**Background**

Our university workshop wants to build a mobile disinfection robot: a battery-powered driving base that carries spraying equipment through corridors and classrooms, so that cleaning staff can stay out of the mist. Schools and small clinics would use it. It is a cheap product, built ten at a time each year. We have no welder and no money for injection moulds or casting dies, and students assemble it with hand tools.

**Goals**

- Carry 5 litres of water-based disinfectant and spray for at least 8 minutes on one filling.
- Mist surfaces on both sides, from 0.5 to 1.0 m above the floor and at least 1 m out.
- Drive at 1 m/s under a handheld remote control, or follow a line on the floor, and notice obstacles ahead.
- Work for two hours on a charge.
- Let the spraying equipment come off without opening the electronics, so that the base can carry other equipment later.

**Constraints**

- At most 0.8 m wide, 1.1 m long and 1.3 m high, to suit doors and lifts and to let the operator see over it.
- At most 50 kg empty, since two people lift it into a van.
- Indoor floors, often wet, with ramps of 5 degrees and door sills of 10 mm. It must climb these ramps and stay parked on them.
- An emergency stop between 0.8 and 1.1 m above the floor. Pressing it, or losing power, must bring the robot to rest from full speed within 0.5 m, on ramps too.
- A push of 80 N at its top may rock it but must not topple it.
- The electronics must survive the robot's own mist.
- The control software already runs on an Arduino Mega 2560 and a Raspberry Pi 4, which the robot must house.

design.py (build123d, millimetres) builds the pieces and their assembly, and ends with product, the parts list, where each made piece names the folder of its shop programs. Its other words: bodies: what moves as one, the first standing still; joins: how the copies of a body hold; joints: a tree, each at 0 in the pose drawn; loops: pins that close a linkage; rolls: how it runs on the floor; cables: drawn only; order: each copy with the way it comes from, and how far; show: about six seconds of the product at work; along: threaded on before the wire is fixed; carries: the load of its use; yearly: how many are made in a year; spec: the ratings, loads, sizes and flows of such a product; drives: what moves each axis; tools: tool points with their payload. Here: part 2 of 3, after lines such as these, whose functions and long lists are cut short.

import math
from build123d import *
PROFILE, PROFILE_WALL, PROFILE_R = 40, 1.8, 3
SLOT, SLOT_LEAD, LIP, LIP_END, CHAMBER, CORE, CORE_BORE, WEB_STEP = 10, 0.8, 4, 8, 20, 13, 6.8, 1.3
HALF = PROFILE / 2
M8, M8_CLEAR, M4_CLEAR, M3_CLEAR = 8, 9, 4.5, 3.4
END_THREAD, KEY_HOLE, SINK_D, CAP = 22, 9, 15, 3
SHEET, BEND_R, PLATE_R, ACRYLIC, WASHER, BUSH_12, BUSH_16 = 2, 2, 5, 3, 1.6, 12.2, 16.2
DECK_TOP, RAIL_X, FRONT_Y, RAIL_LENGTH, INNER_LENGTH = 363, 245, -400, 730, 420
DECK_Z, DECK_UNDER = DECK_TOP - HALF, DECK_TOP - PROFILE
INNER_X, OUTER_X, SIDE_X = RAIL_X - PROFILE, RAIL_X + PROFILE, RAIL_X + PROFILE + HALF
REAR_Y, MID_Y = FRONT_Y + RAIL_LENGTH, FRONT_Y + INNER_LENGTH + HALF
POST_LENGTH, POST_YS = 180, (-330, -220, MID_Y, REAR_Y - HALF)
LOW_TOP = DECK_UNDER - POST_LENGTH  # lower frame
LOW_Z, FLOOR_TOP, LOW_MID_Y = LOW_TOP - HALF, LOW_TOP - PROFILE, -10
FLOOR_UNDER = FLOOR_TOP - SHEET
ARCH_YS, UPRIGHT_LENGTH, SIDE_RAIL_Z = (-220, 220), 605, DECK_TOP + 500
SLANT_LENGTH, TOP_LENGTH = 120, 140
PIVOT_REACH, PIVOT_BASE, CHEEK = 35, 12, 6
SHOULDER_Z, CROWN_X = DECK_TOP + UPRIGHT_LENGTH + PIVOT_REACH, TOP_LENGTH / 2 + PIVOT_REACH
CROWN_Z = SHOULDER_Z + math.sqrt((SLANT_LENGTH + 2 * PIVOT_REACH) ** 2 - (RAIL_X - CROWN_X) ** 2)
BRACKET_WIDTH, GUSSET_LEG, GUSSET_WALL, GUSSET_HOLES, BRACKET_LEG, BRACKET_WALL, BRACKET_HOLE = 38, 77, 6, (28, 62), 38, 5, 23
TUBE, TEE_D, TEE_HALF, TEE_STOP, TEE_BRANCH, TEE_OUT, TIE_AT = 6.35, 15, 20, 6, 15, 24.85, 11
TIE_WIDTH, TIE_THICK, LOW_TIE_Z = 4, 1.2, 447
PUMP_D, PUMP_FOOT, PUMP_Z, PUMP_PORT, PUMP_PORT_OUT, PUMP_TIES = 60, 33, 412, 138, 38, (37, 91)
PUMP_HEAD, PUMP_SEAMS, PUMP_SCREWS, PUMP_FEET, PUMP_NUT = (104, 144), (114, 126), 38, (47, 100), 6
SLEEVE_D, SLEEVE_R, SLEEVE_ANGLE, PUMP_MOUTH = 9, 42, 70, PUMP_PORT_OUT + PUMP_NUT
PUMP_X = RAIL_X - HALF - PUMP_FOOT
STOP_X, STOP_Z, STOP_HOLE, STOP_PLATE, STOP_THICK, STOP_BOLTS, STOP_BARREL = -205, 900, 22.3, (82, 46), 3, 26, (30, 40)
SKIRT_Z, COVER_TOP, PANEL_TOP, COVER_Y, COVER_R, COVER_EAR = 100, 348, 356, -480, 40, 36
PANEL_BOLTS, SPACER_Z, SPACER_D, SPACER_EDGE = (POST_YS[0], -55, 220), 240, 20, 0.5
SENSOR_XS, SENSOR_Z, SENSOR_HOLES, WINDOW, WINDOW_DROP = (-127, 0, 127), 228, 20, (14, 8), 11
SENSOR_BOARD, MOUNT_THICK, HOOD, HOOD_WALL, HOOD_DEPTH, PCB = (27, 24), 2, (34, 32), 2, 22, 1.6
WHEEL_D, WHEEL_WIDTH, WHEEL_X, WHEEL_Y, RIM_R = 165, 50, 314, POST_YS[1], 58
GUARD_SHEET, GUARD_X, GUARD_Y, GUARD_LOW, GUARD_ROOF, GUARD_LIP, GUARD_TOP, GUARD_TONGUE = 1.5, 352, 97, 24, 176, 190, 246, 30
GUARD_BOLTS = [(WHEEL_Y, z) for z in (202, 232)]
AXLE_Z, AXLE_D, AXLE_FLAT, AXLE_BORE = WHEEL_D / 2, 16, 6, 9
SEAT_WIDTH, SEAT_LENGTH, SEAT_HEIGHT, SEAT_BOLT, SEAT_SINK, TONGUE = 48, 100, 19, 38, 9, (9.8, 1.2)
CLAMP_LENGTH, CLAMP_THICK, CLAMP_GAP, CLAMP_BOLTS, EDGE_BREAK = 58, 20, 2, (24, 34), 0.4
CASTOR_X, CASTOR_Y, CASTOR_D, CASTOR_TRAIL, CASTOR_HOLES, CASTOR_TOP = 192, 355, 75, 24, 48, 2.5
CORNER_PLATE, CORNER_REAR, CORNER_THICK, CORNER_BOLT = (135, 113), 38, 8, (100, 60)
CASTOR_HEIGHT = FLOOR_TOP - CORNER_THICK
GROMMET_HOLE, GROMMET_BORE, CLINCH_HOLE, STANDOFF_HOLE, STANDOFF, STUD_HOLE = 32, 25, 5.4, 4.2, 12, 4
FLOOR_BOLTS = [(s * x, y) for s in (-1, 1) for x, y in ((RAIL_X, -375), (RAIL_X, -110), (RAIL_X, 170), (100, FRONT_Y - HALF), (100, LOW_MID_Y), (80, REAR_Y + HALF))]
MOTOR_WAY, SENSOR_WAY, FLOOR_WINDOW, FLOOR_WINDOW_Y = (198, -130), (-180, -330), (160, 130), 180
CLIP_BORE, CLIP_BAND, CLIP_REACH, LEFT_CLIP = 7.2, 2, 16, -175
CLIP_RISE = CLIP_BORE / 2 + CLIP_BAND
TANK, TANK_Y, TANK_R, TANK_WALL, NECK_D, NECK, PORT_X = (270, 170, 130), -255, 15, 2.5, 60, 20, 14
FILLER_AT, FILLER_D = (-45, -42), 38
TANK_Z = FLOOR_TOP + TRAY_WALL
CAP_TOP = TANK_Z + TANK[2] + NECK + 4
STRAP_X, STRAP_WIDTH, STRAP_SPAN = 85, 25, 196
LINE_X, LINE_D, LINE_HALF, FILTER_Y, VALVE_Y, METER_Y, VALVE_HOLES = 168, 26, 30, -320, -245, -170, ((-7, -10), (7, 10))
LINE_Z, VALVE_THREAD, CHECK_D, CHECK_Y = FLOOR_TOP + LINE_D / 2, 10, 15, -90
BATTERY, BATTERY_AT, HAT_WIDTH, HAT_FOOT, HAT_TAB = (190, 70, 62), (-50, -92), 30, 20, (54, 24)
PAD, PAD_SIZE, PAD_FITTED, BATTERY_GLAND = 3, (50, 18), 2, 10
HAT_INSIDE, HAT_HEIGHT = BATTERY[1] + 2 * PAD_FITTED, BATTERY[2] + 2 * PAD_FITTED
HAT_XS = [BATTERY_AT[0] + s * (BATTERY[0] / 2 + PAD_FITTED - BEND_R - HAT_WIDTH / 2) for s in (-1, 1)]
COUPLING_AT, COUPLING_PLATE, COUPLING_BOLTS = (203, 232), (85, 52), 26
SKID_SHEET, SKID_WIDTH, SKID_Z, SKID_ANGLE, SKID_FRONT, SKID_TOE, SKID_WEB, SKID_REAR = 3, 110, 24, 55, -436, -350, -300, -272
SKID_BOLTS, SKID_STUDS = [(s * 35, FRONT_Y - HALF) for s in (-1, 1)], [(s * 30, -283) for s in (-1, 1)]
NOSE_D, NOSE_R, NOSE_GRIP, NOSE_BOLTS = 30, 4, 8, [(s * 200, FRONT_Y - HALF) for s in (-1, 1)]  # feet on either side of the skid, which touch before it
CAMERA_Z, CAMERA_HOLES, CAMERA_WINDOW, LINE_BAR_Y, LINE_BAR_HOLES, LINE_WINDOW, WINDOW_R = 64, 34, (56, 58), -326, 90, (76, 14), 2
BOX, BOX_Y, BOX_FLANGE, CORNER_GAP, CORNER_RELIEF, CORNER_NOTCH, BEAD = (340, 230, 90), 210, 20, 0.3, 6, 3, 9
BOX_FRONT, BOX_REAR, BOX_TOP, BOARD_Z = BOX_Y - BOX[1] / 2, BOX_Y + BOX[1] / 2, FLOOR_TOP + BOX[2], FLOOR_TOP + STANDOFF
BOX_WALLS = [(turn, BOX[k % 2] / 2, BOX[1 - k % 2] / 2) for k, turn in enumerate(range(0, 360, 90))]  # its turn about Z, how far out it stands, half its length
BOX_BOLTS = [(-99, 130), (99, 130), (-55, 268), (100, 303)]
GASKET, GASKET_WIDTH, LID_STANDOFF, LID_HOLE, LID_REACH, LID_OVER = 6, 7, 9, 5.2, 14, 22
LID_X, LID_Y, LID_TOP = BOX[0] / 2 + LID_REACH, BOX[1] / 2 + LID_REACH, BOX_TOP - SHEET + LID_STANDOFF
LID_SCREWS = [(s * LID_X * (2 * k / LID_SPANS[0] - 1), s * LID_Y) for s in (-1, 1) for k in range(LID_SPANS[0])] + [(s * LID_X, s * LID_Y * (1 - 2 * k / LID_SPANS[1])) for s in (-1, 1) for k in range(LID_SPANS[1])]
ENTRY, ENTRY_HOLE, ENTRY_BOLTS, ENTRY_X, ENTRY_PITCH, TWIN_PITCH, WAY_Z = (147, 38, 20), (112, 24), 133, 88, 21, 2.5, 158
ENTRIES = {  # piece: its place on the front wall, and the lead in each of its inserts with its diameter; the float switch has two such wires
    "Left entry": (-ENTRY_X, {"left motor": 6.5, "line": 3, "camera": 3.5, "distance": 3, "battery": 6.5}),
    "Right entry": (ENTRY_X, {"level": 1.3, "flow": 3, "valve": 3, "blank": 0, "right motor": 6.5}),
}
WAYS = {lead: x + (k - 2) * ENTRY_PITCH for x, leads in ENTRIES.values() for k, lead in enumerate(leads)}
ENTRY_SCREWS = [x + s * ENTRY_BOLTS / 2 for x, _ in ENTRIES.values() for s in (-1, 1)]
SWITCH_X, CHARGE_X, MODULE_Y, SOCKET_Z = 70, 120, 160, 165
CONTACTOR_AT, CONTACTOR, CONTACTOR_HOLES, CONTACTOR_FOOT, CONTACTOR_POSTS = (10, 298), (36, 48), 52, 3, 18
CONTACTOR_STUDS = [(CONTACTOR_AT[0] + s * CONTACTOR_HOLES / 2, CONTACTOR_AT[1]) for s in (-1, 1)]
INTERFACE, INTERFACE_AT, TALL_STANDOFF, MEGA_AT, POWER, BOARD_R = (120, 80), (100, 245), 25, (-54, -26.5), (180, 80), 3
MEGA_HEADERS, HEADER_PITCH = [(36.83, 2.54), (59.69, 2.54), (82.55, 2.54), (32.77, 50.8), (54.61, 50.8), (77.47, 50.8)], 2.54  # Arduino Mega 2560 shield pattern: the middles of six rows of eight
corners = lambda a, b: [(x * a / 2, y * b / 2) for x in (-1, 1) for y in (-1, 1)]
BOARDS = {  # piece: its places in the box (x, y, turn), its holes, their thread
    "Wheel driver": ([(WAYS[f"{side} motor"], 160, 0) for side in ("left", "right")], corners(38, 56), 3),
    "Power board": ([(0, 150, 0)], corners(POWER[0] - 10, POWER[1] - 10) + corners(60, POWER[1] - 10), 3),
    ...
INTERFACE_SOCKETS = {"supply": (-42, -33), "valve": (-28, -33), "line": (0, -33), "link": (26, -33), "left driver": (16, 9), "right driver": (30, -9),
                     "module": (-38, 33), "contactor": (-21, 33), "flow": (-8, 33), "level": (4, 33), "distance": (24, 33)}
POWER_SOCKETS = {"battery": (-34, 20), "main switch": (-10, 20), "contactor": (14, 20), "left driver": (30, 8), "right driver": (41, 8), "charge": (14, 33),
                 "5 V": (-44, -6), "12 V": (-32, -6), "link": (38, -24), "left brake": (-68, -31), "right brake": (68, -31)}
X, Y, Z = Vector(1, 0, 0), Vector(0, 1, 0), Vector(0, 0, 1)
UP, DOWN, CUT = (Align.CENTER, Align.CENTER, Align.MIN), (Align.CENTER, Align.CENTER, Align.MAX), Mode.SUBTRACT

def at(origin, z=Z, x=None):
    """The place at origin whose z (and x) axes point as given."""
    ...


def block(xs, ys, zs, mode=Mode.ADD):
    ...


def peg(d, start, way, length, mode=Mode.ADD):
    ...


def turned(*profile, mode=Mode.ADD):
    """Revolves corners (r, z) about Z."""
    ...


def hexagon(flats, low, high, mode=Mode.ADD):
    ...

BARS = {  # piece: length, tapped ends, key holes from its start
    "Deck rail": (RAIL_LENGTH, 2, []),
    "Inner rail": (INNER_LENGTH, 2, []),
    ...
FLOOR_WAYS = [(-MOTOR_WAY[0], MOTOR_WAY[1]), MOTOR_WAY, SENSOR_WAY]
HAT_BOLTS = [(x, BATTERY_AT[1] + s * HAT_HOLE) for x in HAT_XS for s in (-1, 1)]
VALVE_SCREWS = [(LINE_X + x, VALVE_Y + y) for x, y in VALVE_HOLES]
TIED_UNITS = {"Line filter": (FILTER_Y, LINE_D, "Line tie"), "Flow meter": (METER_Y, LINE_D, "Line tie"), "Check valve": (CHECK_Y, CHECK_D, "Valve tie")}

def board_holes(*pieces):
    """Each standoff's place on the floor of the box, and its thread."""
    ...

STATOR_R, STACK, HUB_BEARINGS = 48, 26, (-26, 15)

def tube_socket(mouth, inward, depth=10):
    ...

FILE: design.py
def make_nozzle_tee():
    """Run along Z; the branch along X is tapped 10-24 for the nozzle."""
    r = TEE_D / 2
    side = [(6, TEE_HALF), (6, TEE_HALF - 2), (4.5, TEE_HALF - 2), (4.5, TEE_HALF - 4), (r, TEE_HALF - 4), (r, 7), (6, 5.5)]
    with BuildPart() as tee:
        turned((2, TEE_HALF), *side, *[(u, -v) for u, v in side[::-1]], (2, -TEE_HALF))
        peg(10.5, (3, 0, 0), X, TEE_BRANCH - 3)
        peg(4.8, (0, 0, 0), X, TEE_BRANCH, CUT)
        for s in (-1, 1):
            tube_socket((0, 0, s * TEE_HALF), Z * -s, TEE_HALF - TEE_STOP)
    return tee.part


def make_nozzle():
    with BuildPart() as nozzle:
        turned((1, -7), (2.4, -7), (2.4, 0), (4.5, 0), (4.5, 5), (3, 6), (3, 12), (3.8, 12), (3.8, 16), (2, 17), (0.15, 17), (0.15, 16), (1, 15))
    return nozzle.part


def make_tube_plug():
    with BuildPart() as plug:
        turned((0, -10), (5.5, -10), (5.5, 3), (4, 5), (0, 5))
        tube_socket((0, 0, -10), Z)
    return plug.part


def on_sleeve(angle):
    """The place and the way of the pump's outlet sleeve, so far round its bend."""
    turn = Rot(X=-angle)
    return (Pos(0, PUMP_MOUTH, PUMP_PORT - SLEEVE_R) * turn * Pos(Z=SLEEVE_R)).position, Plane(turn).y_dir


def make_pump():
    """Motor below, ribbed head in three layers with inlet (-Y) and sleeved outlet (+Y), pressure switch on top; its foot faces +X, and four rubber feet straddle the upright."""
    r, (low, high) = PUMP_D / 2, PUMP_HEAD
    with BuildPart() as pump:
        turned((0, 0), (16, 0), (24, 6), (r - 3, 20), (r, 24), (r, low), (0, low))
        with BuildSketch(Plane.XY.offset(low)):
            RectangleRounded(PUMP_D - 4, PUMP_D - 4, 22)
        extrude(amount=high - low)
        chamfer(pump.edges().group_by(Axis.Z)[-1], 5)
        with BuildSketch(*[Plane.XY.offset(z) for z in PUMP_SEAMS]):
            Rectangle(PUMP_D, PUMP_D)
            RectangleRounded(PUMP_D - 6, PUMP_D - 6, 21, mode=CUT)
        extrude(amount=1, mode=CUT)
        with Locations((0, 0, high)), GridLocations(PUMP_SCREWS, PUMP_SCREWS, 2, 2):
            Cylinder(5, high - low, align=DOWN)
            Cylinder(2, 10, align=DOWN, mode=CUT)
        with BuildSketch(Plane.XY.offset(high)):
            RectangleRounded(32, 32, 4)
        extrude(amount=32)
        peg(10, (0, 0, high + 32), Z, 2)
        block((r - 8, PUMP_FOOT), (-16, 16), (PUMP_FEET[0] - 4, PUMP_FEET[1] + 4))
        for z in PUMP_FEET:
            block((PUMP_FOOT - 3, PUMP_FOOT), (-HALF - 8, HALF + 8), (z - 4, z + 4))
            for s in (-1, 1):
                peg(13, (PUMP_FOOT - 5, s * (HALF + 7), z), X, 14)
        block((-10, 10), (r - 4, r + 4), (62, 84))
        for d, reach, mode in ((14, PUMP_PORT_OUT, Mode.ADD), (SLEEVE_D, PUMP_MOUTH, Mode.ADD), (4, PUMP_MOUTH, CUT)):
            peg(d, (0, -reach, PUMP_PORT), Y, 2 * reach, mode)
        for s in (-1, 1):
            tube_socket((0, s * PUMP_MOUTH, PUMP_PORT), Y * -s)
        with BuildSketch(Plane(at(*on_sleeve(0)))):
            Circle(SLEEVE_D / 2)
            Circle((TUBE + 0.05) / 2, mode=CUT)
        revolve(axis=Axis((0, PUMP_MOUTH, PUMP_PORT - SLEEVE_R), -X), revolution_arc=SLEEVE_ANGLE)
    return pump.part


def make_tank():
    """5 litre tank: a DIN 60 neck for its fittings, and a filler neck of its own"""
    with BuildPart() as tank:
        for wall, mode in ((0, Mode.ADD), (TANK_WALL, CUT)):
            with BuildPart(Plane.XY.offset(wall), mode=mode) as body:
                Box(*[size - 2 * wall for size in TANK], align=UP)
                fillet(body.edges(), TANK_R - wall)
        for d, spot in ((NECK_D, (0, 0)), (FILLER_D, FILLER_AT)):
            peg(d, (*spot, TANK[2] - 1), Z, NECK + 1)
            peg(d - 8, (*spot, TANK[2] - 2 * TANK_WALL), Z, 2 * NECK, CUT)
    return tank.part


def screw_cap(d):
    turned((0, 0), (d / 2 + 3, 0), (d / 2 + 4, -1), (d / 2 + 4, -20), (d / 2, -20), (d / 2, -4), (0, -4))


def make_filler_cap():
    """With the tank's vent"""
    with BuildPart() as cap:
        screw_cap(FILLER_D)
        Hole(1)
    return cap.part


def make_tank_cap():
    """Holes for dip tube and float switch, which their nuts clamp"""
    with BuildPart() as cap:
        screw_cap(NECK_D)
        for d, x in ((BUSH_12, PORT_X), (8.2, 2 - PORT_X)):
            peg(d, (x, 0, 0), -Z, 4, CUT)
    return cap.part


DIP = TANK[2] + NECK - 4


def make_dip_tube():
    """Elbow, tube and foot strainer"""
    with BuildPart() as dip:
        turned((0, 19), (8, 19), (8, 0), (6, 0), (6, -14), (4, -14), (4, 22 - DIP), (5, 22 - DIP), (5, -DIP), (2, -DIP), (2, 13), (0, 13))
        peg(13, (0, -3, 11), -Y, 17)
        peg(3.5, (0, 0, 11), -Y, 20, CUT)
        tube_socket((0, -20, 11), Y)
    return dip.part


def make_float_switch():
    with BuildPart() as switch:
        turned((0, 8), (4, 8), (4, -4), (7, -4), (7, -8), (4, -8), (4, 32 - DIP), (11, 30 - DIP), (11, 8 - DIP), (4, 6 - DIP), (4, 2 - DIP), (0, 2 - DIP))
    return switch.part


def inline_unit(d, length, half):
    """A barrel along Z with a socket at each end."""
    turned((2, -half), (6.5, -half), (6.5, -length / 2 - 2), (d / 2, -length / 2), (d / 2, length / 2), (6.5, length / 2 + 2), (6.5, half), (2, half))
    for s in (-1, 1):
        tube_socket((0, 0, s * half), Z * -s)


def make_line_filter():
    with BuildPart() as unit:
        inline_unit(LINE_D, 36, LINE_HALF)
    return unit.part


def make_check_valve():
    with BuildPart() as unit:
        inline_unit(CHECK_D, 10, 16)
    return unit.part


def make_flow_meter():
    with BuildPart() as unit:
        inline_unit(LINE_D, 32, LINE_HALF)
        block((-6, 6), (-LINE_D / 2 - 6, -8), (5, 15))
    return unit.part


def make_solenoid_valve():
    with BuildPart() as valve:
        Box(LINE_D, 34, LINE_D, align=UP)
        peg(13, (0, -LINE_HALF, LINE_D / 2), Y, 2 * LINE_HALF)
        block((-12, 12), (-14, 14), (LINE_D, LINE_D + 30))
        peg(4, (0, -LINE_HALF, LINE_D / 2), Y, 2 * LINE_HALF, CUT)
        for s, (x, y) in zip((-1, 1), VALVE_HOLES):
            tube_socket((0, s * LINE_HALF, LINE_D / 2), Y * -s)
            peg(4, (x, y, 0), Z, VALVE_THREAD, CUT)
    return valve.part


def make_coupling():
    """Self-closing bulkhead coupling, with the module's insert latched in it"""
    with BuildPart() as coupling:
        turned((2, -24), (6.5, -24), (6.5, -14), (8, -14), (8, 0), (11, 0), (11, 14), (7, 15), (7, 34), (2, 34))
        block((-5, 5), (-14, -9), (3, 11))
        tube_socket((0, 0, -24), Z)
        tube_socket((0, 0, 34), -Z)
    return coupling.part


# ---------------------------------------------------------------- bought: electrics

def circuit(xs, ys, holes, d, *parts):
    """A bought board with blocks (xs, ys, height) for its chips and sockets."""
    block(xs, ys, (0, PCB))
    for us, vs, high in parts:
        block(us, vs, (PCB, PCB + high) if high > 0 else (high, 0))
    for x, y in holes:
        peg(d, (x, y, 0), Z, PCB, CUT)


def make_wheel_driver():
    """Phase and Hall terminals in front, then heat sink, capacitors, supply plug and signal plug."""
    with BuildPart() as driver:
        circuit((-22.5, 22.5), (-31.5, 31.5), BOARDS["Wheel driver"][1], 3.2, ((-14, 14), (-31.5, -22), 13), ((-20, 20), (-19, 1), 4), ((-22.5, -16.5), (14, 24), 10), ((-11.5, 11.5), (24, 30), 7))
        with Locations((0, -9, PCB + 4)), GridLocations(5.5, 0, 8, 1):
            Box(1.5, 20, 14, align=UP)
        with Locations((0, 10, PCB)), GridLocations(12, 0, 3, 1):
            Cylinder(5, 13, align=UP)
    return driver.part


def make_microcontroller():
    with BuildPart() as board:
        circuit((0, 101.6), (0, 53.3), BOARDS["Microcontroller"][1], 3.2, ((-6, 10), (32, 44), 11), ((-2, 11.4), (3.2, 12), 11), ((17.5, 87.6), (49.5, 52), 8.5), ((26.7, 92.7), (1.3, 3.8), 8.5),
                ((92.7, 97.8), (6.4, 52), 8.5), ((44, 58), (21, 35), 1.2), ((72, 78), (24, 30), 3.5), ((20, 31), (24, 28), 3.5))
        with Locations(*[(x, y, PCB + 8.5) for x, y in MEGA_HEADERS]), GridLocations(HEADER_PITCH, 0, 8, 1):
            Box(1, 1, 7, align=DOWN, mode=CUT)
    return board.part


def make_computer():
    with BuildPart() as board:
        circuit((0, 85), (0, 56), BOARDS["Computer"][1], 2.7, ((70, 87), (2.5, 15.5), 16), ((70, 87), (20.5, 33.5), 16), ((66, 87), (38, 54), 13.5), ((7, 58), (50, 55), 8.5),
                ((22, 37), (25, 40), 7), ((40, 50), (25, 40), 1.2), ((7, 16), (-1, 6.5), 3.2))
    return board.part


def make_converter():
    """Step-down module: input terminal at -X, output at +X."""
    with BuildPart() as board:
        circuit((-30, 30), (-20, 20), BOARDS["Converter 12V"][1], 3.2, ((-29, -21), (-5, 5), 10), ((21, 29), (-5, 5), 10), ((-16, 16), (9, 18), 18))
        peg(18, (0, -6, PCB), Z, 12)
        with Locations((0, -6, PCB)), GridLocations(30, 0, 2, 1):
            Cylinder(4, 14, align=UP)
    return board.part


def make_distance_sensor():
    (w, h), middle = SENSOR_BOARD, WINDOW_DROP / 2 + 2
    with BuildPart() as board:
        circuit((-w / 2, w / 2), (middle - h / 2, middle + h / 2), [(s * SENSOR_HOLES / 2, 0) for s in (-1, 1)], 3.2,
                ((-2.2, 2.2), (WINDOW_DROP - 1.2, WINDOW_DROP + 1.2), -1), ((-12, -1), (11, 17), 6), ((1, 12), (11, 17), 6))
    return board.part


def make_camera():
    with BuildPart() as camera:
        circuit((-20, 20), (-20, 20), corners(CAMERA_HOLES, CAMERA_HOLES), 2.7, ((-8, 8), (-8, 8), 9), ((-20, -12), (-6, 6), -6))
        turned((0, 10), (6, 10), (6, 20), (7.5, 20), (7.5, 25), (5.5, 25), (4, 23.5), (0, 24))
    return camera.part


def make_line_sensor():
    with BuildPart() as bar:
        circuit((-50, 50), (-10, 10), [(s * LINE_BAR_HOLES / 2, 0) for s in (-1, 1)], 3.2, *[((k * 16 - 3, k * 16 + 3), (-5, 5), 6) for k in range(-2, 3)], ((-36, -16), (-10, -3), -6))
    return bar.part


def make_battery():
    """30 cells in a sealed plastic case, with no open terminal: its fuse sits under a screw cap, and its one lead leaves by a gland."""
    gland = Vector(WAYS["battery"] - BATTERY_AT[0], BATTERY[1] / 2, LOW_TOP + CLIP_RISE - FLOOR_TOP - PAD_FITTED)
    with BuildPart() as pack:
        Box(*BATTERY, align=UP)
        fillet(pack.edges().filter_by(Axis.X), 5)
        peg(12, gland, Y, BATTERY_GLAND)
        peg(18, gland - X * 30, Y, 6)
    return pack.part


def make_contactor():
    """Gas-filled, with two main posts on top and a foot for two M4 studs."""
    d, height = CONTACTOR
    with BuildPart() as contactor:
        with BuildSketch():
            SlotCenterToCenter(CONTACTOR_HOLES, 14)
            with GridLocations(CONTACTOR_HOLES, 0, 2, 1):
                Circle(M4_CLEAR / 2, mode=CUT)
        extrude(amount=CONTACTOR_FOOT)
        Cylinder(d / 2, height - 8, align=UP)
        Box(2, d - 6, height, align=UP)
        with GridLocations(CONTACTOR_POSTS, 0, 2, 1):
            Cylinder(4, height, align=UP)
    return contactor.part


def make_stop_button():
    with BuildPart() as button:
        turned((0, -16), (11, -16), (11, 0), (14.5, 0), (14.5, 10), (10, 11), (10, 18), (20, 18), (20, 24), (15, 29), (0, 31))
    return button.part


def make_stop_contacts():
    with BuildPart() as contacts:
        Cylinder(STOP_BARREL[0] / 2, STOP_BARREL[1], align=UP)
        peg(22, (0, 0, 0), Z, 16, CUT)
    return contacts.part


def make_main_switch():
    with BuildPart() as switch:
        Box(18, 30, 24, align=DOWN)
        turned((0, 0), (6, 0), (6, 11), (2, 11), (3, 27), (0, 28))
    return switch.part


def make_switch_boot():
    """Rubber boot with the switch's nut moulded in."""
    with BuildPart() as boot:
        hexagon(18, 0, 5)
        turned((0, 5), (8, 5), (7.5, 11), (4.5, 15), (4.5, 27), (3, 28), (0, 28))
        turned((0, 0), (6, 0), (6, 10), (3.2, 13), (3.2, 26.5), (0, 26.5), mode=CUT)
    return boot.part


def make_socket_cap():
    with BuildPart() as cap:
        turned((6, 0), (7.5, 0), (7.5, 8), (0, 8), (0, 6), (6, 6))
    return cap.part


def make_charge_socket():
    with BuildPart() as socket:
        turned((0, -14), (6, -14), (6, 0), (7.5, 0), (7.5, 2), (6, 2), (6, 7), (4.5, 7), (4.5, 0), (0, 0))
    return socket.part


def make_module_connector():
    """Keyed GX16 socket with the module's plug screwed on."""
    with BuildPart() as connector:
        turned((0, -13), (8, -13), (8, 0), (9.5, 0), (9.5, 2), (8, 2), (8, 4), (9.2, 4), (9.2, 11), (7, 11), (7, 24), (5, 26), (0, 26))
    return connector.part


# ---------------------------------------------------------------- where each copy stands, in the order of assembly

places, bodies, joins, order, slot_nuts = {}, {"frame": []}, [], [], {}


def put(piece, place, body="frame"):
    places.setdefault(piece, []).append(place)
    bodies.setdefault(body, []).append(name := f"{piece}-{len(places[piece])}")
    return name


def step(names, way=None, travel=40, steps=order, **more):
    steps.append({"put": names if isinstance(names, list) else [names], **({"from": list(Vector(way).normalized()), "travel": travel} if way else {}), **more})
    return names


def fit(piece, place, way, travel=40, body="frame", steps=order):
    return step(put(piece, place, body), way, travel, steps)


def screws(piece, spots, way, travel=30, body="frame", steps=order):
    return step([put(piece, at(spot, way), body) for spot in spots], way, travel, steps)


def bar(piece, start, along, top, way, open_end=None, travel=60):
    """Lays a profile; its slot nuts then slide in from the open end."""
    name = fit(piece, at(start, top, along), way, travel)
    if open_end:
        slot_nuts[name] = (along, step([], open_end, BARS[piece][0] + 20))
    return name


def bolt(host, spots, out, grip, screw, travel=50):
    """Screws through something grip thick into slot nuts at these spots of a profile's face."""
    along, nuts = slot_nuts[host]
    nuts += [put("Slot nut", at(spot, out, along)) for spot in spots]
    return screws(screw, [Vector(spot) + out * grip for spot in spots], out, travel)


def cross_bar(piece, start, along, top, open_end=None):
    """Screws are started in the cores of the bars that butt against this one, and it slides over their heads.
    A key through its holes then draws the slot's lips tight onto those bars, at 8 N m."""
    length, _, keys = BARS[piece]
    screws("Frame screw", [Vector(start) + along * x - top * (HALF - LIP) for x in keys], top)
    return bar(piece, start, along, top, along, open_end, length + 20)


def brace(piece, corner, legs, web=None):
    """A gusset or bracket in a corner; legs are two of (bar, the way along it), web is the side of a gusset's web."""
    (first, u), (second, v) = legs if not web or legs[1][1].cross(legs[0][1]).dot(web) > 0 else legs[::-1]
    holes, wall, screw = (GUSSET_HOLES, GUSSET_WALL, "Flange screw") if web else ((BRACKET_HOLE,), BRACKET_WALL, "Bracket screw")
    fit(piece, at(corner, v, u), u + v, 20)
    for host, along, out in ((first, u, v), (second, v, u)):
        bolt(host, [Vector(corner) + along * h for h in holes], out, wall, screw, holes[-1] + 30)


def end_caps(name, start, length):
    for way, x in ((-X, 0), (X, length)):
        joins.append([fit("End cap", at(Vector(start) + X * x, way), way, 20), name, "press"])


def clinch(piece, host, spots, way, steps=order):
    names = screws(piece, spots, way, 20, steps=steps)
    joins.extend([name, host, "press"] for name in names)


def grommets(host, spots, way, steps=order):
    joins.extend([name, host, "snap"] for name in screws("Grommet", spots, way, 15, steps=steps))


def tie(piece, place, round_these, body="frame"):
    name = step(put(piece, place, body), in_place="tied")
    joins.extend([name, other, "tie"] for other in round_these)


def panel_part(piece, nut, spot, out, steps, sheet=SHEET):
    """A bushed part through a sheet whose outer face lies at spot, and its nut behind."""
    fit(piece, at(spot, out), out, 50, steps=steps)
    fit(nut, at(Vector(spot) - out * sheet, -out), -out, 45, steps=steps)


def pressed(piece, host, spots, way, steps):
    """Standoffs or studs, pressed flush into a sheet at these spots; they point along way."""
    joins.extend([name, host, "press"] for name in step([put(piece, at(spot, way)) for spot in spots], -way, 30, steps))


SIDES = (-1, 1)

# Deck and posts
step([put("Inner rail", at((s * INNER_X, FRONT_Y, DECK_Z), Z, Y)) for s in SIDES])
middle_rail = cross_bar("Middle rail", (-INNER_X - HALF, MID_Y, DECK_Z), X, Y, X)
middle = {s: bar("Deck rail", (s * RAIL_X, FRONT_Y, DECK_Z), Y, Z, Z, Y) for s in SIDES}
outer = {s: bar("Deck rail", (s * OUTER_X, FRONT_Y, DECK_Z), Y, Z, Z, Y) for s in SIDES}
cross_bar("Front rail", (-SIDE_X, FRONT_Y - HALF, DECK_Z), X, -Y)
for s in SIDES:  # a bracket behind each end ties the middle rail to the deck rail, over a post
    brace("Corner bracket", (s * (RAIL_X - HALF), MID_Y + HALF, DECK_Z), ((middle[s], Y), (middle_rail, X * -s)))
for s in SIDES:
    start = (s * (RAIL_X + HALF) - PROFILE + CAP, REAR_Y + HALF, DECK_Z)
    end_caps(cross_bar("Rear tie", start, X, Y), start, BARS["Rear tie"][0])
posts = {}
for s in SIDES:
    for y, side in zip(POST_YS, (-Y, Y, Y, -Y)):
        posts[s, y] = bar("Post", (s * RAIL_X, y, LOW_TOP), Z, Y, -Z, -Z)
        brace("Corner bracket", Vector(s * RAIL_X, y, DECK_UNDER) + side * HALF, ((middle[s], side), (posts[s, y], -Z)))

# Lower frame
lower = {-1: cross_bar("Lower rail", (-RAIL_X, FRONT_Y, LOW_Z), Y, -Z, Y)}
lower_middle = bar("Lower middle rail", (HALF - RAIL_X, LOW_MID_Y, LOW_Z), X, Z, -Z, X)
lower[1] = cross_bar("Lower rail", (RAIL_X, FRONT_Y, LOW_Z), Y, -Z, Y)
for s in SIDES:
    brace("Corner bracket", (s * (RAIL_X - HALF), LOW_MID_Y + HALF, LOW_Z), ((lower[s], Y), (lower_middle, X * -s)))
lower_front = cross_bar("Lower front rail", (-SIDE_X, FRONT_Y - HALF, LOW_Z), X, -Y, X)
start = (CAP - RAIL_X - HALF, REAR_Y + HALF, LOW_Z)
lower_rear = cross_bar("Lower rear rail", start, X, Y, X)
end_caps(lower_rear, start, BARS["Lower rear rail"][0])

# Camera and line sensor in their skid
eyes = []
skid = step(put("Sensor skid", Pos()), steps=eyes)
camera_spots = [Vector(x, SKID_WEB + SKID_SHEET, CAMERA_Z + z) for x, z in corners(CAMERA_HOLES, CAMERA_HOLES)]
bar_spots = [Vector(s * LINE_BAR_HOLES / 2, LINE_BAR_Y, SKID_Z) for s in SIDES]
for size, spots, piece, way, faces, lift in (("M3", bar_spots, "Line sensor", Z, -Z, STANDOFF + PCB), ("M2.5", camera_spots, "Camera", -Y, -Y, STANDOFF)):
    pressed(f"Standoff {size}", skid, spots, way, eyes)
    fit(piece, at(sum(spots, Vector()) / len(spots) + way * lift, faces), way, 100, steps=eyes)
    screws(f"Board screw {size}", [spot + way * (STANDOFF + PCB) for spot in spots], way, 100, steps=eyes)

# Floor
flooring = []
floor = step(put("Floor plate", Pos(0, 0, FLOOR_UNDER)), steps=flooring)
clinch("Clinch nut", floor, [(x, y, FLOOR_UNDER) for x, y in BOX_BOLTS + HAT_BOLTS], -Z, flooring)
pressed("Clinch stud", floor, [(x, y, FLOOR_TOP) for x, y in SKID_STUDS], -Z, flooring)
grommets(floor, [(x, y, FLOOR_UNDER) for x, y in FLOOR_WAYS], Z, flooring)
order.append({"group": "floor", "steps": flooring})
step("@floor", -Z)
for host, on_it in ((lower[-1], lambda x, y: x == -RAIL_X), (lower[1], lambda x, y: x == RAIL_X), (lower_front, lambda x, y: y < FRONT_Y), (lower_middle, lambda x, y: y == LOW_MID_Y), (lower_rear, lambda x, y: y > REAR_Y)):
    bolt(host, [(x, y, FLOOR_TOP) for x, y in FLOOR_BOLTS if on_it(x, y)], -Z, SHEET, "Sheet screw")
order.append({"group": "camera and line sensor", "steps": eyes})
step("@camera and line sensor", -Z)
bolt(lower_front, [(x, y, FLOOR_TOP) for x, y in SKID_BOLTS], -Z, SHEET + SKID_SHEET, "Button screw")
screws("Lock nut M4", [(x, y, FLOOR_UNDER - SKID_SHEET) for x, y in SKID_STUDS], -Z)
screws("Nose foot", [(x, y, FLOOR_UNDER) for x, y in NOSE_BOLTS], -Z)
bolt(lower_front, [(x, y, FLOOR_TOP) for x, y in NOSE_BOLTS], -Z, SHEET + NOSE_GRIP, "Seat screw", 100)

# Drive wheels and castors; all their screws are set with medium threadlocker.
SIDE_NAMES = {-1: "left", 1: "right"}
joints, drives, wheels = [], [], []
for s, side in SIDE_NAMES.items():
    seat = fit("Axle seat", at((s * RAIL_X, WHEEL_Y, FLOOR_TOP), -Z), -Z)
    bolt(lower[s], [(s * RAIL_X, WHEEL_Y + k * SEAT_BOLT, FLOOR_TOP) for k in SIDES], -Z, SEAT_HEIGHT - SEAT_SINK, "Seat screw")
    hub, wheel = at((s * WHEEL_X, WHEEL_Y, AXLE_Z), X * s, Y * s), f"{side} wheel"
    fixed = [put(piece, hub) for piece in ("Hub axle", "Hub stator", "Hub winding", "Hall board")] + [put("Hub bearing inner", hub * Pos(Z=z)) for z in HUB_BEARINGS]
    turning = [put(piece, hub, wheel) for piece in ("Hub magnets", "Hub shell", "Hub cover", "Tyre")] + [put("Hub bearing outer", hub * Pos(Z=z), wheel) for z in HUB_BEARINGS]
    step(fixed + turning, -Z)
    clamp_top = FLOOR_TOP - SEAT_HEIGHT - CLAMP_GAP
    clamp = fit("Axle clamp", Pos(s * RAIL_X, WHEEL_Y, clamp_top), -Z)
    screws("Clamp screw", [(s * RAIL_X + x, WHEEL_Y + y, clamp_top - CLAMP_THICK) for x, y in corners(*CLAMP_BOLTS)], -Z, 45)
    joins.append([fixed[0], clamp, "clamp"])
    joints.append({"name": wheel, "type": "hinge", "on": "frame", "moves": wheel, "at": list(hub.position), "axis": [1, 0, 0]})
    drives.append({"joint": wheel, "by": [fixed[1], turning[0]], "rated": 4, "peak": 8, "speed": 696, "brake": False})  # no holding brake: the power board brakes it through its windings
    wheels.append([wheel, turning[3]])
for s, side in SIDE_NAMES.items():
    corner = Vector(s * RAIL_X, REAR_Y + HALF, FLOOR_TOP)
    fit("Castor plate", Pos(corner - Z * CORNER_THICK / 2) * Rot(Y=90 - 90 * s) * Pos(Z=-CORNER_THICK / 2), -Z)
    bolt(lower[s], [corner - Y * CORNER_BOLT[1]], -Z, CORNER_THICK, "Seat screw")
    bolt(lower_rear, [corner, corner - X * s * CORNER_BOLT[0]], -Z, CORNER_THICK, "Seat screw")
    swivel, axle = Pos(s * CASTOR_X, CASTOR_Y), at((s * CASTOR_X, CASTOR_Y + CASTOR_TRAIL, CASTOR_D / 2), X)
    fork, roller = f"{side} castor swivel", f"{side} castor wheel"
    castor = step([put("Castor top", swivel), put("Castor fork", swivel, fork), put("Castor wheel", axle, roller)], -Z)
    screws("Castor screw", [(s * CASTOR_X + x, CASTOR_Y + y, CASTOR_HEIGHT - CASTOR_TOP) for x, y in corners(CASTOR_HOLES, CASTOR_HOLES)], -Z, 20)
    joints.append({"name": fork, "type": "hinge", "on": "frame", "moves": fork, "at": [s * CASTOR_X, CASTOR_Y, CASTOR_HEIGHT - 10], "axis": [0, 0, 1]})
    joints.append({"name": roller, "type": "hinge", "on": fork, "moves": roller, "at": list(axle.position), "axis": [1, 0, 0]})
    wheels.append([roller, castor[2]])

# Electronics box; the screws through its bottom are set with sealant
boxing = []
box = step(put("Electronics box", Pos(0, BOX_Y, FLOOR_TOP)), steps=boxing)
lid_spots, (*low_boards, shield) = [Vector(x, BOX_Y + y, LID_TOP) for x, y in LID_SCREWS], BOARDS
pressed("Lid standoff", box, [spot - Z * LID_STANDOFF for spot in lid_spots], Z, boxing)
for size in (2.5, 3):
    pressed(f"Standoff M{size}", box, [p + Z * FLOOR_TOP for p, thread in board_holes(*low_boards) if thread == size], Z, boxing)
pressed("Tall standoff", box, [p + Z * FLOOR_TOP for p, _ in board_holes(shield)], Z, boxing)
pressed("Clinch stud", box, [(x, y, FLOOR_TOP) for x, y in CONTACTOR_STUDS], Z, boxing)
clinch("Clinch nut", box, [(x, BOX_FRONT + SHEET, WAY_Z) for x in ENTRY_SCREWS], Y, boxing)
for turn, reach, span in BOX_WALLS:
    joins.append([step(put("Corner seal", Pos(0, BOX_Y, FLOOR_TOP) * Rot(Z=turn) * Pos(reach, span)), steps=boxing, in_place="poured"), box, "glue"])
joins.append([fit("Lid gasket", Pos(0, BOX_Y, BOX_TOP), Z, steps=boxing), box, "glue"])
step([put(piece, at((x, BOX_FRONT, WAY_Z), -Y)) for piece, (x, _) in ENTRIES.items()], -Y, 30, boxing)
screws("Entry screw", [(x, BOX_FRONT - ENTRY[2], WAY_Z) for x in ENTRY_SCREWS], -Y, 40, steps=boxing)
panel_part("Module connector", "Thin nut M16", (BOX[0] / 2, MODULE_Y, SOCKET_Z), X, boxing)
panel_part("Charge socket", "Thin nut M12", (CHARGE_X, BOX_REAR, SOCKET_Z), Y, boxing)
fit("Socket cap", at((CHARGE_X, BOX_REAR + 2, SOCKET_Z), Y), Y, steps=boxing)
fit("Main switch", at((SWITCH_X, BOX_REAR - SHEET, SOCKET_Z), Y), -Y, steps=boxing)
fit("Switch boot", at((SWITCH_X, BOX_REAR, SOCKET_Z), Y), Y, steps=boxing)
fit("Contactor", Pos(*CONTACTOR_AT, FLOOR_TOP + SHEET), Z, 100, steps=boxing)
screws("Lock nut M4", [(x, y, FLOOR_TOP + SHEET + CONTACTOR_FOOT) for x, y in CONTACTOR_STUDS], Z, 100, steps=boxing)
for boards, z in ((low_boards, BOARD_Z), ([shield], FLOOR_TOP + TALL_STANDOFF)):
    step([put(piece, Pos(x, y, z) * Rot(Z=turn)) for piece in boards for x, y, turn in BOARDS[piece][0]], Z, 90, boxing)
    step([put(f"Board screw M{thread}", Pos(p + Z * (z + PCB))) for p, thread in board_holes(*boards)], Z, 90, boxing)
order.append({"group": "electronics", "steps": boxing})
step("@electronics", Z, 280)
screws("Screw M4", [(x, y, FLOOR_TOP + SHEET) for x, y in BOX_BOLTS], Z, 100)
fit("Box lid", Pos(0, BOX_Y, LID_TOP - ACRYLIC), Z, 200)
screws("Lid screw", lid_spots, Z)

# Clips that hold the cables where they cross the lower middle rail
for x, way in ((-MOTOR_WAY[0], X), (LEFT_CLIP, -X), (WAYS["battery"], -X), (WAYS["flow"], -X), (MOTOR_WAY[0], -X)):
    foot = Vector(x, LOW_MID_Y, LOW_TOP) - way * CLIP_REACH
    fit("Cable clip", at(foot, Z, way), Z)
    bolt(lower_middle, [foot], Z, CLIP_BAND, "Sheet screw")

# Battery, on self-adhesive pads
for x in HAT_XS:
    joins.append([fit("Battery pad", at((x, BATTERY_AT[1], FLOOR_TOP), Z, Y), Z, 280), floor, "glue"])
fit("Battery", Pos(*BATTERY_AT, FLOOR_TOP + PAD_FITTED), Z, 280)
for k, x in enumerate(HAT_XS):
    hat, clamping = Pos(x, BATTERY_AT[1], FLOOR_TOP) * Rot(Z=90 + 180 * k), []
    name = step(put("Battery clamp", hat), steps=clamping)
    for pad in (at((0, 0, HAT_HEIGHT), -Z), at((0, HAT_WIDTH / 2 + BEND_R, HAT_HEIGHT - PAD - 1 - PAD_SIZE[1] / 2), -Y), *[at((s * HAT_INSIDE / 2, 0, HAT_HEIGHT / 2), X * -s, Z) for s in SIDES]):
        joins.append([fit("Battery pad", hat * pad, Plane(hat * pad).z_dir, 50, steps=clamping), name, "glue"])
    order.append({"group": f"battery clamp {k + 1}", "steps": clamping})
    step(f"@battery clamp {k + 1}", Z, 280)
screws("Screw M4", [(x, y, FLOOR_TOP + SHEET) for x, y in HAT_BOLTS], Z)

# Valves, filter, meter, tank and coupling; all of them lie before the coupling, and stay with the base
fit("Solenoid valve", Pos(LINE_X, VALVE_Y, FLOOR_TOP), Z, 280)
screws("Valve screw", [(x, y, FLOOR_UNDER) for x, y in VALVE_SCREWS], -Z)
for piece, (y, d, its_tie) in TIED_UNITS.items():
    tie(its_tie, at((LINE_X, y, FLOOR_TOP), -Y), [fit(piece, at((LINE_X, y, FLOOR_TOP + d / 2), Y), Z, 280), floor])
fit("Drip tray", Pos(0, TANK_Y, FLOOR_TOP), Z, 280)
tank = fit("Tank", Pos(0, TANK_Y, TANK_Z), Z, 280)
for s in SIDES:
    tie("Tank strap", at((s * STRAP_X, TANK_Y, FLOOR_TOP), X), [tank, floor])
fit("Filler cap", Pos(0, TANK_Y, CAP_TOP) * Pos(*FILLER_AT), Z)
capping = []
step(put("Tank cap", Pos(0, TANK_Y, CAP_TOP)), steps=capping)
fit("Float switch", Pos(2 - PORT_X, TANK_Y, CAP_TOP), -Z, 40, steps=capping)
fit("Float nut", Pos(2 - PORT_X, TANK_Y, CAP_TOP), Z, steps=capping)
fit("Dip tube", Pos(PORT_X, TANK_Y, CAP_TOP), Z, DIP + 10, steps=capping)
fit("Dip tube nut", at((PORT_X, TANK_Y, CAP_TOP - 4), -Z), -Z, DIP + 10, steps=capping)
order.append({"group": "tank cap", "steps": capping})
step("@tank cap", Z, DIP + 10)
coupling, coupling_face = [], Vector(COUPLING_AT[0], MID_Y + HALF + SHEET, COUPLING_AT[1])
step(put("Coupling plate", at(coupling_face, -Y)), steps=coupling)
panel_part("Coupling", "Thin nut M16", coupling_face, Y, coupling)
order.append({"group": "coupling", "steps": coupling})
step("@coupling", Y, 60)
bolt(posts[1, MID_Y], [(RAIL_X, MID_Y + HALF, COUPLING_AT[1] + s * COUPLING_BOLTS / 2) for s in SIDES], Y, SHEET, "Sheet screw")

# Uprights and side rails
uprights = {}
for s in SIDES:
    for y in ARCH_YS[::-1]:
        uprights[s, y] = bar("Upright", (s * RAIL_X, y, DECK_TOP + UPRIGHT_LENGTH), -Z, Y, Z, Z)
        for way in (-Y, Y):
            brace("Foot gusset", Vector(s * RAIL_X, y, DECK_TOP) + way * HALF, ((middle[s], way), (uprights[s, y], Z)), X * s)
        inward = -Y if y > 0 else Y
        if y > 0:
            side_rail = bar("Side rail", (s * RAIL_X, y - HALF, SIDE_RAIL_Z), -Y, Z, -Y, -Y)
        brace("Corner bracket", Vector(s * RAIL_X, y, SIDE_RAIL_Z - HALF) + inward * HALF, ((side_rail, inward), (uprights[s, y], -Z)))


def pivot_half(pivot, way, cheek_in_front, body, steps):
    """Half a pivot on the bar end that points along way toward pivot."""
    name = fit("Pivot half", at(pivot - way * PIVOT_REACH, way, (Y if cheek_in_front else -Y).cross(way)), way, 20, body, steps)
    screws("Screw M8x30", [pivot - way * (PIVOT_REACH - PIVOT_BASE)], way, 60, body, steps)
    return name


def pivot_bolt(pivot, out, body, steps):
    fit("Pivot sleeve", at(pivot - Y * (HALF - 2 * CHEEK), Y), out, 40, body, steps)
    screws("Pivot bolt", [pivot - Y * HALF], -Y, 60, body, steps)
    fit("Lock nut M8", at(pivot + Y * HALF, Y), Y, 20, body, steps)


# Arches: each is a four-bar linkage, set by hand and clamped by its four pivot bolts (15 N m; a pivot then holds about 28 N m).
# The ranges are those of the closed arch with its bolts slack, before the tubes are fitted.
arches, slant_bars, loops = {}, {}, []
for y, arch, cheeks in zip(ARCH_YS, ("front", "rear"), ((0, 0, 0, 1), (1, 0, 1, 1))):  # cheeks, pivot by pivot from the left: 1 where the slant bar's lies in front
    building, top_body = [], f"{arch} top bar"
    step(put("Top bar", Pos(-TOP_LENGTH / 2, y, CROWN_Z), top_body), steps=building)
    feet = {}
    for s, side in SIDE_NAMES.items():
        shoulder, crown, body = Vector(s * RAIL_X, y, SHOULDER_Z), Vector(s * CROWN_X, y, CROWN_Z), f"{arch} {side} bar"
        rise, (low_front, high_front), linking = (crown - shoulder).normalized(), cheeks[::-s][:2], []
        arches[s, y] = (shoulder, crown, rise, body)
        on_top = pivot_half(crown, X * s, not high_front, top_body, building)
        slant_bars[s, y] = step(put("Slant bar", at(shoulder + rise * PIVOT_REACH, Y, rise), body), steps=linking)
        low, high = pivot_half(shoulder, -rise, low_front, body, linking), pivot_half(crown, rise, high_front, body, linking)
        order.append({"group": body, "steps": linking})
        step(f"@{body}", -rise, 50, building)
        pivot_bolt(crown, rise + X * s, body, building)
        feet[s] = pivot_half(shoulder, Z, not low_front, "frame", order)
        joints.append({"name": f"{arch} {side} shoulder", "type": "hinge", "on": "frame", "moves": body, "at": list(shoulder), "axis": [0, 1, 0], "range": sorted([-s * 51, s * 8.8]), "holds_by": [feet[s], low]})
        if s < 0:
            joints.append({"name": f"{arch} crown", "type": "hinge", "on": body, "moves": top_body, "at": list(crown), "axis": [0, 1, 0], "range": [-96, 30], "holds_by": [high, on_top]})
        else:
            loops.append({"between": [top_body, body], "at": list(crown), "axis": [0, 1, 0]})
    order.append({"group": f"{arch} arch", "steps": building})
    step(f"@{arch} arch", Z, 60)
    for s in SIDES:
        pivot_bolt(arches[s, y][0], Z + X * s, "frame", order)

# Pump, and the nozzle tees in the order of flow
FRONT, REAR = ARCH_YS
on_pump = Pos(PUMP_X, REAR, PUMP_Z)
pump = put("Pump", on_pump)
step([pump, *[put("Pump screw", on_pump * Pos(x, y, PUMP_HEAD[1])) for x, y in corners(PUMP_SCREWS, PUMP_SCREWS)],
      *[put("Pump nut", on_pump * at((0, s * PUMP_PORT_OUT, PUMP_PORT), Y * s)) for s in SIDES]], -X, 80)
for z in PUMP_TIES:
    tie("Pump tie", at((RAIL_X, REAR, PUMP_Z + z), Z, -X), [pump, uprights[1, REAR]])
tees = []


def nozzle_tee(host, spot, flow, out, tied, body="frame"):
    """A tee in the slot of host, beside spot on its axis; tied is how far along the flow its tie sits."""
    centre = Vector(spot) + out * TEE_OUT
    tee = fit("Nozzle tee", at(centre, flow, out), out, 30, body)
    fit("Nozzle", at(centre + out * TEE_BRANCH, out), out, 20, body)
    tie("Tee tie", at(Vector(spot) + flow * tied, flow, out), [tee, host], body)
    tees.append((body, centre, flow))


def upright_tee(s, y, z, flow, tied):
    nozzle_tee(uprights[s, y], (s * RAIL_X, y, z), Z * flow, X * s, tied)


def slant_tee(s, y, above_middle, flow):
    shoulder, crown, rise, body = arches[s, y]
    nozzle_tee(slant_bars[s, y], (shoulder + crown) / 2 + rise * above_middle, rise * flow, Y.cross(rise) * s, -flow * TIE_AT, body)

upright_tee(1, FRONT, 456, 1, TIE_AT)
upright_tee(1, FRONT, 910, 1, TIE_AT)
slant_tee(1, FRONT, 20, 1)
slant_tee(-1, FRONT, 24, -1)
upright_tee(-1, FRONT, 875, -1, -TIE_AT)
upright_tee(-1, FRONT, 463, -1, TIE_AT)
upright_tee(-1, REAR, 656, 1, -TIE_AT)
slant_tee(-1, REAR, 0, 1)
slant_tee(1, REAR, 16, -1)
tie("Tube tie", at((-RAIL_X, REAR, LOW_TIE_Z), Z, -X), [uprights[-1, REAR]])
PLUG_AT, PLUG_WAY = Vector(212, 182, 418), Vector(-4, 0, -3).normalized()
fit("Tube plug", at(PLUG_AT, PLUG_WAY), -Y)

# Stop button
stopping, stop_face = [], Vector(STOP_X, REAR + HALF + STOP_THICK, STOP_Z)
step(put("Stop plate", at(stop_face - Y * STOP_THICK, Y)), steps=stopping)
panel_part("Stop button", "Stop contacts", stop_face, Y, stopping, STOP_THICK)
order.append({"group": "stop button", "steps": stopping})
step("@stop button", Y, 70)
bolt(uprights[-1, REAR], [(-RAIL_X, REAR + HALF, STOP_Z + s * STOP_BOLTS / 2) for s in SIDES], Y, STOP_THICK, "Sheet screw")

# Side panels and cover
for s in SIDES:
    out = X * s
    screws("Panel spacer", [(s * (RAIL_X + HALF), y, z) for y, z in [(POST_YS[0], SPACER_Z)] + GUARD_BOLTS], out, 40)
    fit("Side panel", at((s * (SIDE_X + ACRYLIC / 2) - ACRYLIC / 2, 0, 0), X), out, 60)
    screws("Soft washer", [(s * (SIDE_X + ACRYLIC), y, z) for y, z in [(y, DECK_Z) for y in PANEL_BOLTS] + [(POST_YS[0], SPACER_Z)]], out)
    bolt(outer[s], [(s * SIDE_X, y, DECK_Z) for y in PANEL_BOLTS], out, ACRYLIC + WASHER, "Flange screw")
    bolt(posts[s, POST_YS[0]], [(s * (RAIL_X + HALF), POST_YS[0], SPACER_Z)], out, PROFILE + ACRYLIC + WASHER, "Spacer screw", 70)
    fit("Tyre guard", Pos(0, WHEEL_Y) * Rot(Z=90 - 90 * s), out, 80)
    bolt(posts[s, WHEEL_Y], [(s * (RAIL_X + HALF), y, z) for y, z in GUARD_BOLTS], out, PROFILE + ACRYLIC + GUARD_SHEET, "Spacer screw", 70)
covering = []
step(put("Front cover", Pos()), steps=covering)
sensor_screws = [Vector(x + s * SENSOR_HOLES / 2, COVER_Y, SENSOR_Z) for x in SENSOR_XS for s in SIDES]
screws("Sensor mount", [(x, COVER_Y, SENSOR_Z) for x in SENSOR_XS], Y, steps=covering)
screws("Distance sensor", [(x, COVER_Y + MOUNT_THICK, SENSOR_Z) for x in SENSOR_XS], Y, steps=covering)
screws("Sensor screw", [spot - Y * ACRYLIC for spot in sensor_screws], -Y, steps=covering)
screws("Lock nut M3", [spot + Y * (MOUNT_THICK + PCB) for spot in sensor_screws], Y, steps=covering)
order.append({"group": "cover", "steps": covering})
step("@cover", -Y, 90)
for s in SIDES:
    spots = [Vector(s * (SIDE_X + ACRYLIC), FRONT_Y - HALF, z) for z in (DECK_Z, LOW_Z)]
    screws("Soft washer", spots, X * s)
    screws("Button screw", [spot + X * s * WASHER for spot in spots], X * s)


# ---------------------------------------------------------------- tubes and cables

def point(where, way, body="frame"):
    return [body, list(Vector(where)), list(Vector(way).normalized())]


def laid(d, finish, *corners):
    """A cable in straight runs, bent to 3.6 diameters at each corner."""
    corners = [Vector(c) for c in corners]
    ways = [(b - a).normalized() for a, b in zip(corners, corners[1:])]
    through = [point(corners[0], ways[0])]
    for corner, before, after in zip(corners[1:], ways, ways[1:]):
        reach = 3.6 * d * math.tan(math.radians(before.get_angle(after)) / 2)
        through += [point(corner - before * reach, before), point(corner + after * reach, after)]
    return {"d": d, "finish": finish, "through": through + [point(corners[-1], ways[-1])]}


def tube(*through, finish="white plastic"):
    return {"d": TUBE, "finish": finish, "through": list(through)}


def leaves(k):
    body, centre, flow = tees[k]
    return [point(centre + flow * along, flow, body) for along in (TEE_STOP, TEE_HALF + 2)]


def enters(k):
    body, centre, flow = tees[k]
    return [point(centre - flow * along, flow, body) for along in (TEE_HALF + 2, TEE_STOP)]


def over_shoulder(s, y, flow):
    shoulder, _, rise, _ = arches[s, y]
    ways = [(Z * 5 + rise).normalized(), (Z + rise * 5).normalized()][::flow]
    return [point(shoulder + Y.cross(way) * s * 25.5 + way * along * flow, way * flow) for way, along in zip(ways, (-6, 6))]


def over_crowns(y, way):
    return [point((s * (CROWN_X + 6), y, CROWN_Z + 25), (way, 0, -0.1 * s * way), f"{'front' if y < 0 else 'rear'} top bar") for s in (-way, way)]


TUBE_X, PORT_Z, CHECK_Z = RAIL_X + TEE_OUT, PUMP_Z + PUMP_PORT, FLOOR_TOP + CHECK_D / 2
# Water-based disinfectant: nine nozzles pass 0.5 L/min at 6 bar, so a tank lasts ten minutes; the plug comes off for flushing.
tubes = [
    laid(TUBE, "white plastic", (PORT_X, TANK_Y - 10, CAP_TOP + 11), (PORT_X, -378, CAP_TOP + 11), (LINE_X, -378, CAP_TOP + 11), (LINE_X, -378, LINE_Z), (LINE_X, FILTER_Y - 20, LINE_Z)),
    laid(TUBE, "white plastic", (LINE_X, FILTER_Y + 20, LINE_Z), (LINE_X, VALVE_Y - 20, LINE_Z)),
    laid(TUBE, "white plastic", (LINE_X, VALVE_Y + 20, LINE_Z), (LINE_X, METER_Y - 20, LINE_Z)),
    tube(point((LINE_X, METER_Y + 20, LINE_Z), Y), point((LINE_X, METER_Y + 32, LINE_Z), Y), point((LINE_X, CHECK_Y - 18, CHECK_Z), Y), point((LINE_X, CHECK_Y - 6, CHECK_Z), Y)),
    laid(TUBE, "white plastic", (LINE_X, CHECK_Y + 6, CHECK_Z), (LINE_X, -48, CHECK_Z), (LINE_X, -48, 175), coupling_face - Y * 60, coupling_face - Y * 14),
    tube(point(coupling_face + Y * 24, Y), point(coupling_face + Y * 36, Y), point((196, 130, 270), (-0.3, 0, 1)), point((150, 130, 315), -X), point((58, 130, 296), -X), point((-25, 130, 326), (-1, 0.2, 0.3)),
         point((-50, 210, 350), (0.6, 1, 0)), point((40, 255, 312), X), point((160, 252, 310), X), point((198, 244, 350), (-0.05, -0.3, 1)), point((188, 200, 398), (-0.15, -1, 0.45)), point((184, 165, 422), (0, -1, 1.2)),
         point((PUMP_X, 148, 480), Z), point((PUMP_X, 150, PORT_Z - 26), Z), point((PUMP_X, REAR - PUMP_MOUTH, PORT_Z), Y), point((PUMP_X, REAR - PUMP_MOUTH + 10, PORT_Z), Y), finish="clear"),
    tube(point((PUMP_X, REAR + PUMP_MOUTH - 10, PORT_Z), Y), *[point(on_pump.position + spot, way) for spot, way in map(on_sleeve, (0, SLEEVE_ANGLE / 2, SLEEVE_ANGLE))], point((PUMP_X, 309, 485), -Z), point((198, 252, 412), (0.1, -1, -0.8)),
         point((208, 170, 372), (0.15, -1, -0.1)), point((250, 20, 368), (0.25, -1, 0)), point((TUBE_X + 1, -140, 376), (0, -1, 0.25)), *enters(0)),
    tube(*leaves(0), point((TUBE_X + 8, FRONT, 640), Z), *enters(1)),
    tube(*leaves(1), *over_shoulder(1, FRONT, 1), *enters(2)),
    tube(*leaves(2), *over_crowns(FRONT, -1), *enters(3)),
    tube(*leaves(3), *over_shoulder(-1, FRONT, -1), *enters(4)),
    tube(*leaves(4), point((-TUBE_X, FRONT - 12, 660), -Z), *enters(5)),
    tube(*leaves(5), point((-TUBE_X - 1, -130, 377), (0, 1, -0.15)), point((-TUBE_X - 1, 20, 372), (0, 1, 0.05)), point((-TUBE_X - 1, 160, 392), (0, 1, 0.4)), point((-RAIL_X - HALF - 4, REAR - 1, LOW_TIE_Z), (0, 0.25, 1)),
         point((-TUBE_X, REAR + 8, 530), Z), *enters(6)),
    tube(*leaves(6), point((-TUBE_X - 3, REAR + 4, 850), Z), *over_shoulder(-1, REAR, 1), *enters(7)),
    tube(*leaves(7), *over_crowns(REAR, 1), *enters(8)),
    tube(*leaves(8), *over_shoulder(1, REAR, -1), point((TUBE_X + 1, REAR, 900), -Z), point((TUBE_X + 2, REAR - 8, 540), (0, -0.15, -1)), point((TUBE_X - 2, 188, 472), (-0.4, -0.35, -1)),
         point(PLUG_AT - PLUG_WAY * 12, PLUG_WAY), point(PLUG_AT, PLUG_WAY)),
]


def on_board(piece, x, y, z=PCB, copy=0):
    return (places[piece][copy] * Pos(x, y, z)).position


def jumper(d, finish, start, end, level):
    """Up from one socket, across the box at this level, and down into another."""
    return laid(d, finish, start, (start.X, start.Y, level), (end.X, end.Y, level), end)


def pair(d, start, start_pitch, end, end_pitch, level):
    """A red and a black jumper; each pitch leads from the minus pin to the plus pin."""
    return [jumper(d, finish, start + start_pitch * s / 2, end + end_pitch * s / 2, level + s * d / 2) for s, finish in zip(SIDES, (BLACK, RED))]


def down_to(socket, level):
    return [(socket.X, socket.Y, level), socket]


def through_clip(x, dx=0, dz=0, before=24, after=26):
    """Two corners that lead a cable rearward through one of the clips."""
    return [(x + dx, y, LOW_TOP + CLIP_RISE + dz) for y in (LOW_MID_Y - before, LOW_MID_Y + after)]


def through_entry(lead, before=24, after=16):
    """Two corners that lead a cable rearward into the box, through its insert."""
    return [(WAYS[lead], y, WAY_Z) for y in (BOX_FRONT - ENTRY[2] - before, BOX_FRONT + after)]


def across(start, end, level):
    """Corners that lead a cable on from start, in 30 to this level, and down into a socket."""
    start = Vector(start)
    onward = start + Vector(end.X - start.X, end.Y - start.Y).normalized() * 30
    return [(onward.X, onward.Y, level), *down_to(end, level)]


io = {name: on_board("Interface board", *spot) for name, spot in INTERFACE_SOCKETS.items()}
bus = {name: on_board("Power board", *spot) for name, spot in POWER_SOCKETS.items()}
terminal = lambda piece, s, y=0: on_board(piece, s * 25, y, PCB + 10)
phases = lambda k, x=0: on_board("Wheel driver", x, -27, PCB + 13, k)
post = lambda s: on_board("Contactor", s * CONTACTOR_POSTS / 2, 0, CONTACTOR[1])
eye = lambda k, s, y=MOUNT_THICK + PCB + 6: Vector(SENSOR_XS[k] + s * 6.5, COVER_Y + y, SENSOR_Z - 14)
usb = lambda y, z, out=0: on_board("Computer", 87 + out, y, z)
mega_usb = lambda out=0: on_board("Microcontroller", -6 - out, 38, 7)
module_plug = lambda out, y=0: Vector(BOX[0] / 2 + out, MODULE_Y + y, SOCKET_Z)
BLACK, RED, GREY = "black rubber", "red plastic", "grey plastic"
XT60_PITCH, XT30_PITCH, VH_PITCH, TERMINAL_PITCH, USB_PLUG = 7.2, 5, 3.96, 5, 50
COMPUTER_SUPPLY = (12.18, 53.77)  # Raspberry Pi header, outer row: between pin 4 (5 V) and pin 6 (ground)
CLIP_Z, SLOT_X = LOW_TOP + CLIP_RISE, HALF - RAIL_X - 10

# Rails: 36 V from the battery (25 A fuse in the pack, XT60, 2.5 mm2 leads) through the main switch to the power board; the charge socket feeds the pack through a 3 A fuse and a diode, so its pins are dead;
#   DRIVE, 36 V 20 A, behind the contactor and precharged through 33 ohm: both wheel drivers (10 A each, XT30);
#   12 V 5 A from its converter to the interface board and the microcontroller, and by the module connector to the stop button's two contacts; with no module on, nothing drives;
#   RUN, 12 V behind the first contact: pump (2 A), valve (0.4 A), the coils of brake and precharge relays, the drivers' enable;  HOLD, 12 V behind the second: the contactor's coil (0.35 A);
#   5 V 5 A from its converter to the computer, and by USB to the camera; 5 V 0.1 A from the interface board's regulator to the sensors.
# Each hub motor: its own driver, by one cable of three phases (1.5 mm2) and five Hall wires through the hollow axle. The controller gives it PWM, direction and brake, and reads all three Hall lines, so it counts with sign.
# Stopping: the stop button, a blown fuse, a flat pack or the main switch drop the contactor and both brake relays, whose resting contacts join each motor's phases through 3 x 0.15 ohm.
#   At 0.55 N m/A and 0.35 ohm that is 10 A and 5.7 N m a wheel at 1 m/s: filled, it stops in 0.3 m without lifting its castors, and creeps down a ramp of 5 degrees at 0.23 m/s until their brakes are set.
#   The controller arms contactor and relays only on the operator's start, once it has read DRIVE dead and then precharged; a stop, a lost link or its watchdog disarm them, and releasing the button starts nothing.
# Distance sensors (I2C, chained), line sensor, float switch, flow meter and both drivers' signals: interface board, which is plugged onto the microcontroller's own headers.
cables = [
    # Supply, in the box
    laid(6.5, BLACK, (WAYS["battery"], BATTERY_AT[1] + BATTERY[1] / 2 + BATTERY_GLAND, CLIP_Z), *through_clip(WAYS["battery"])[1:], *through_entry("battery", 14), *down_to(bus["battery"], WAY_Z + 8)),
    *[laid(3.5, RED, start := bus["main switch"] + X * s * XT60_PITCH / 2, (start.X, start.Y, z := SOCKET_Z - s * 9), (SWITCH_X, 275, z), (SWITCH_X, BOX_REAR - SHEET - 24, z)) for s in SIDES],
    *[jumper(3.5, RED, bus["contactor"] + X * s * XT60_PITCH / 2, post(s), 168) for s in SIDES],
    laid(4, BLACK, bus["charge"], (bus["charge"].X, bus["charge"].Y, 146), (CHARGE_X - 30, 240, SOCKET_Z), (CHARGE_X, 270, SOCKET_Z), (CHARGE_X, BOX_REAR - 14, SOCKET_Z)),
    *[lead for k, side in enumerate(SIDE_NAMES.values()) for lead in pair(3, bus[f"{side} driver"], Y * XT30_PITCH, on_board("Wheel driver", -19.5, 19, PCB + 10, k), Y * XT30_PITCH, (174, 146)[k])],
    *pair(2, bus["12 V"], Y * VH_PITCH, terminal("Converter 12V", -1), Y * TERMINAL_PITCH, 146),
    *pair(2, bus["5 V"], Y * VH_PITCH, terminal("Converter 5V", -1), Y * TERMINAL_PITCH, 146),
    *pair(2, terminal("Converter 12V", 1), Y * TERMINAL_PITCH, io["supply"], X * -VH_PITCH, 143),
    *pair(2, terminal("Converter 5V", 1), Y * TERMINAL_PITCH, on_board("Computer", *COMPUTER_SUPPLY, PCB + 8.5), X * -HEADER_PITCH, 138),
    # Control, in the box
    *[jumper(4, GREY, io[f"{side} driver"], on_board("Wheel driver", 0, 27, PCB + 7, k), (150, 146)[k]) for k, side in enumerate(SIDE_NAMES.values())],
    *[jumper(4.5, BLACK, bus[f"{side} brake"], phases(k, -8 * s), 148) for k, (s, side) in enumerate(SIDE_NAMES.items())],
    jumper(4, GREY, bus["link"], io["link"], 152),
    laid(3, BLACK, on_board("Contactor", 0, -CONTACTOR[0] / 2, 30), on_board("Contactor", 0, -CONTACTOR[0] / 2 - 16, 30), (40, 264, 146), *down_to(io["contactor"], 146)),
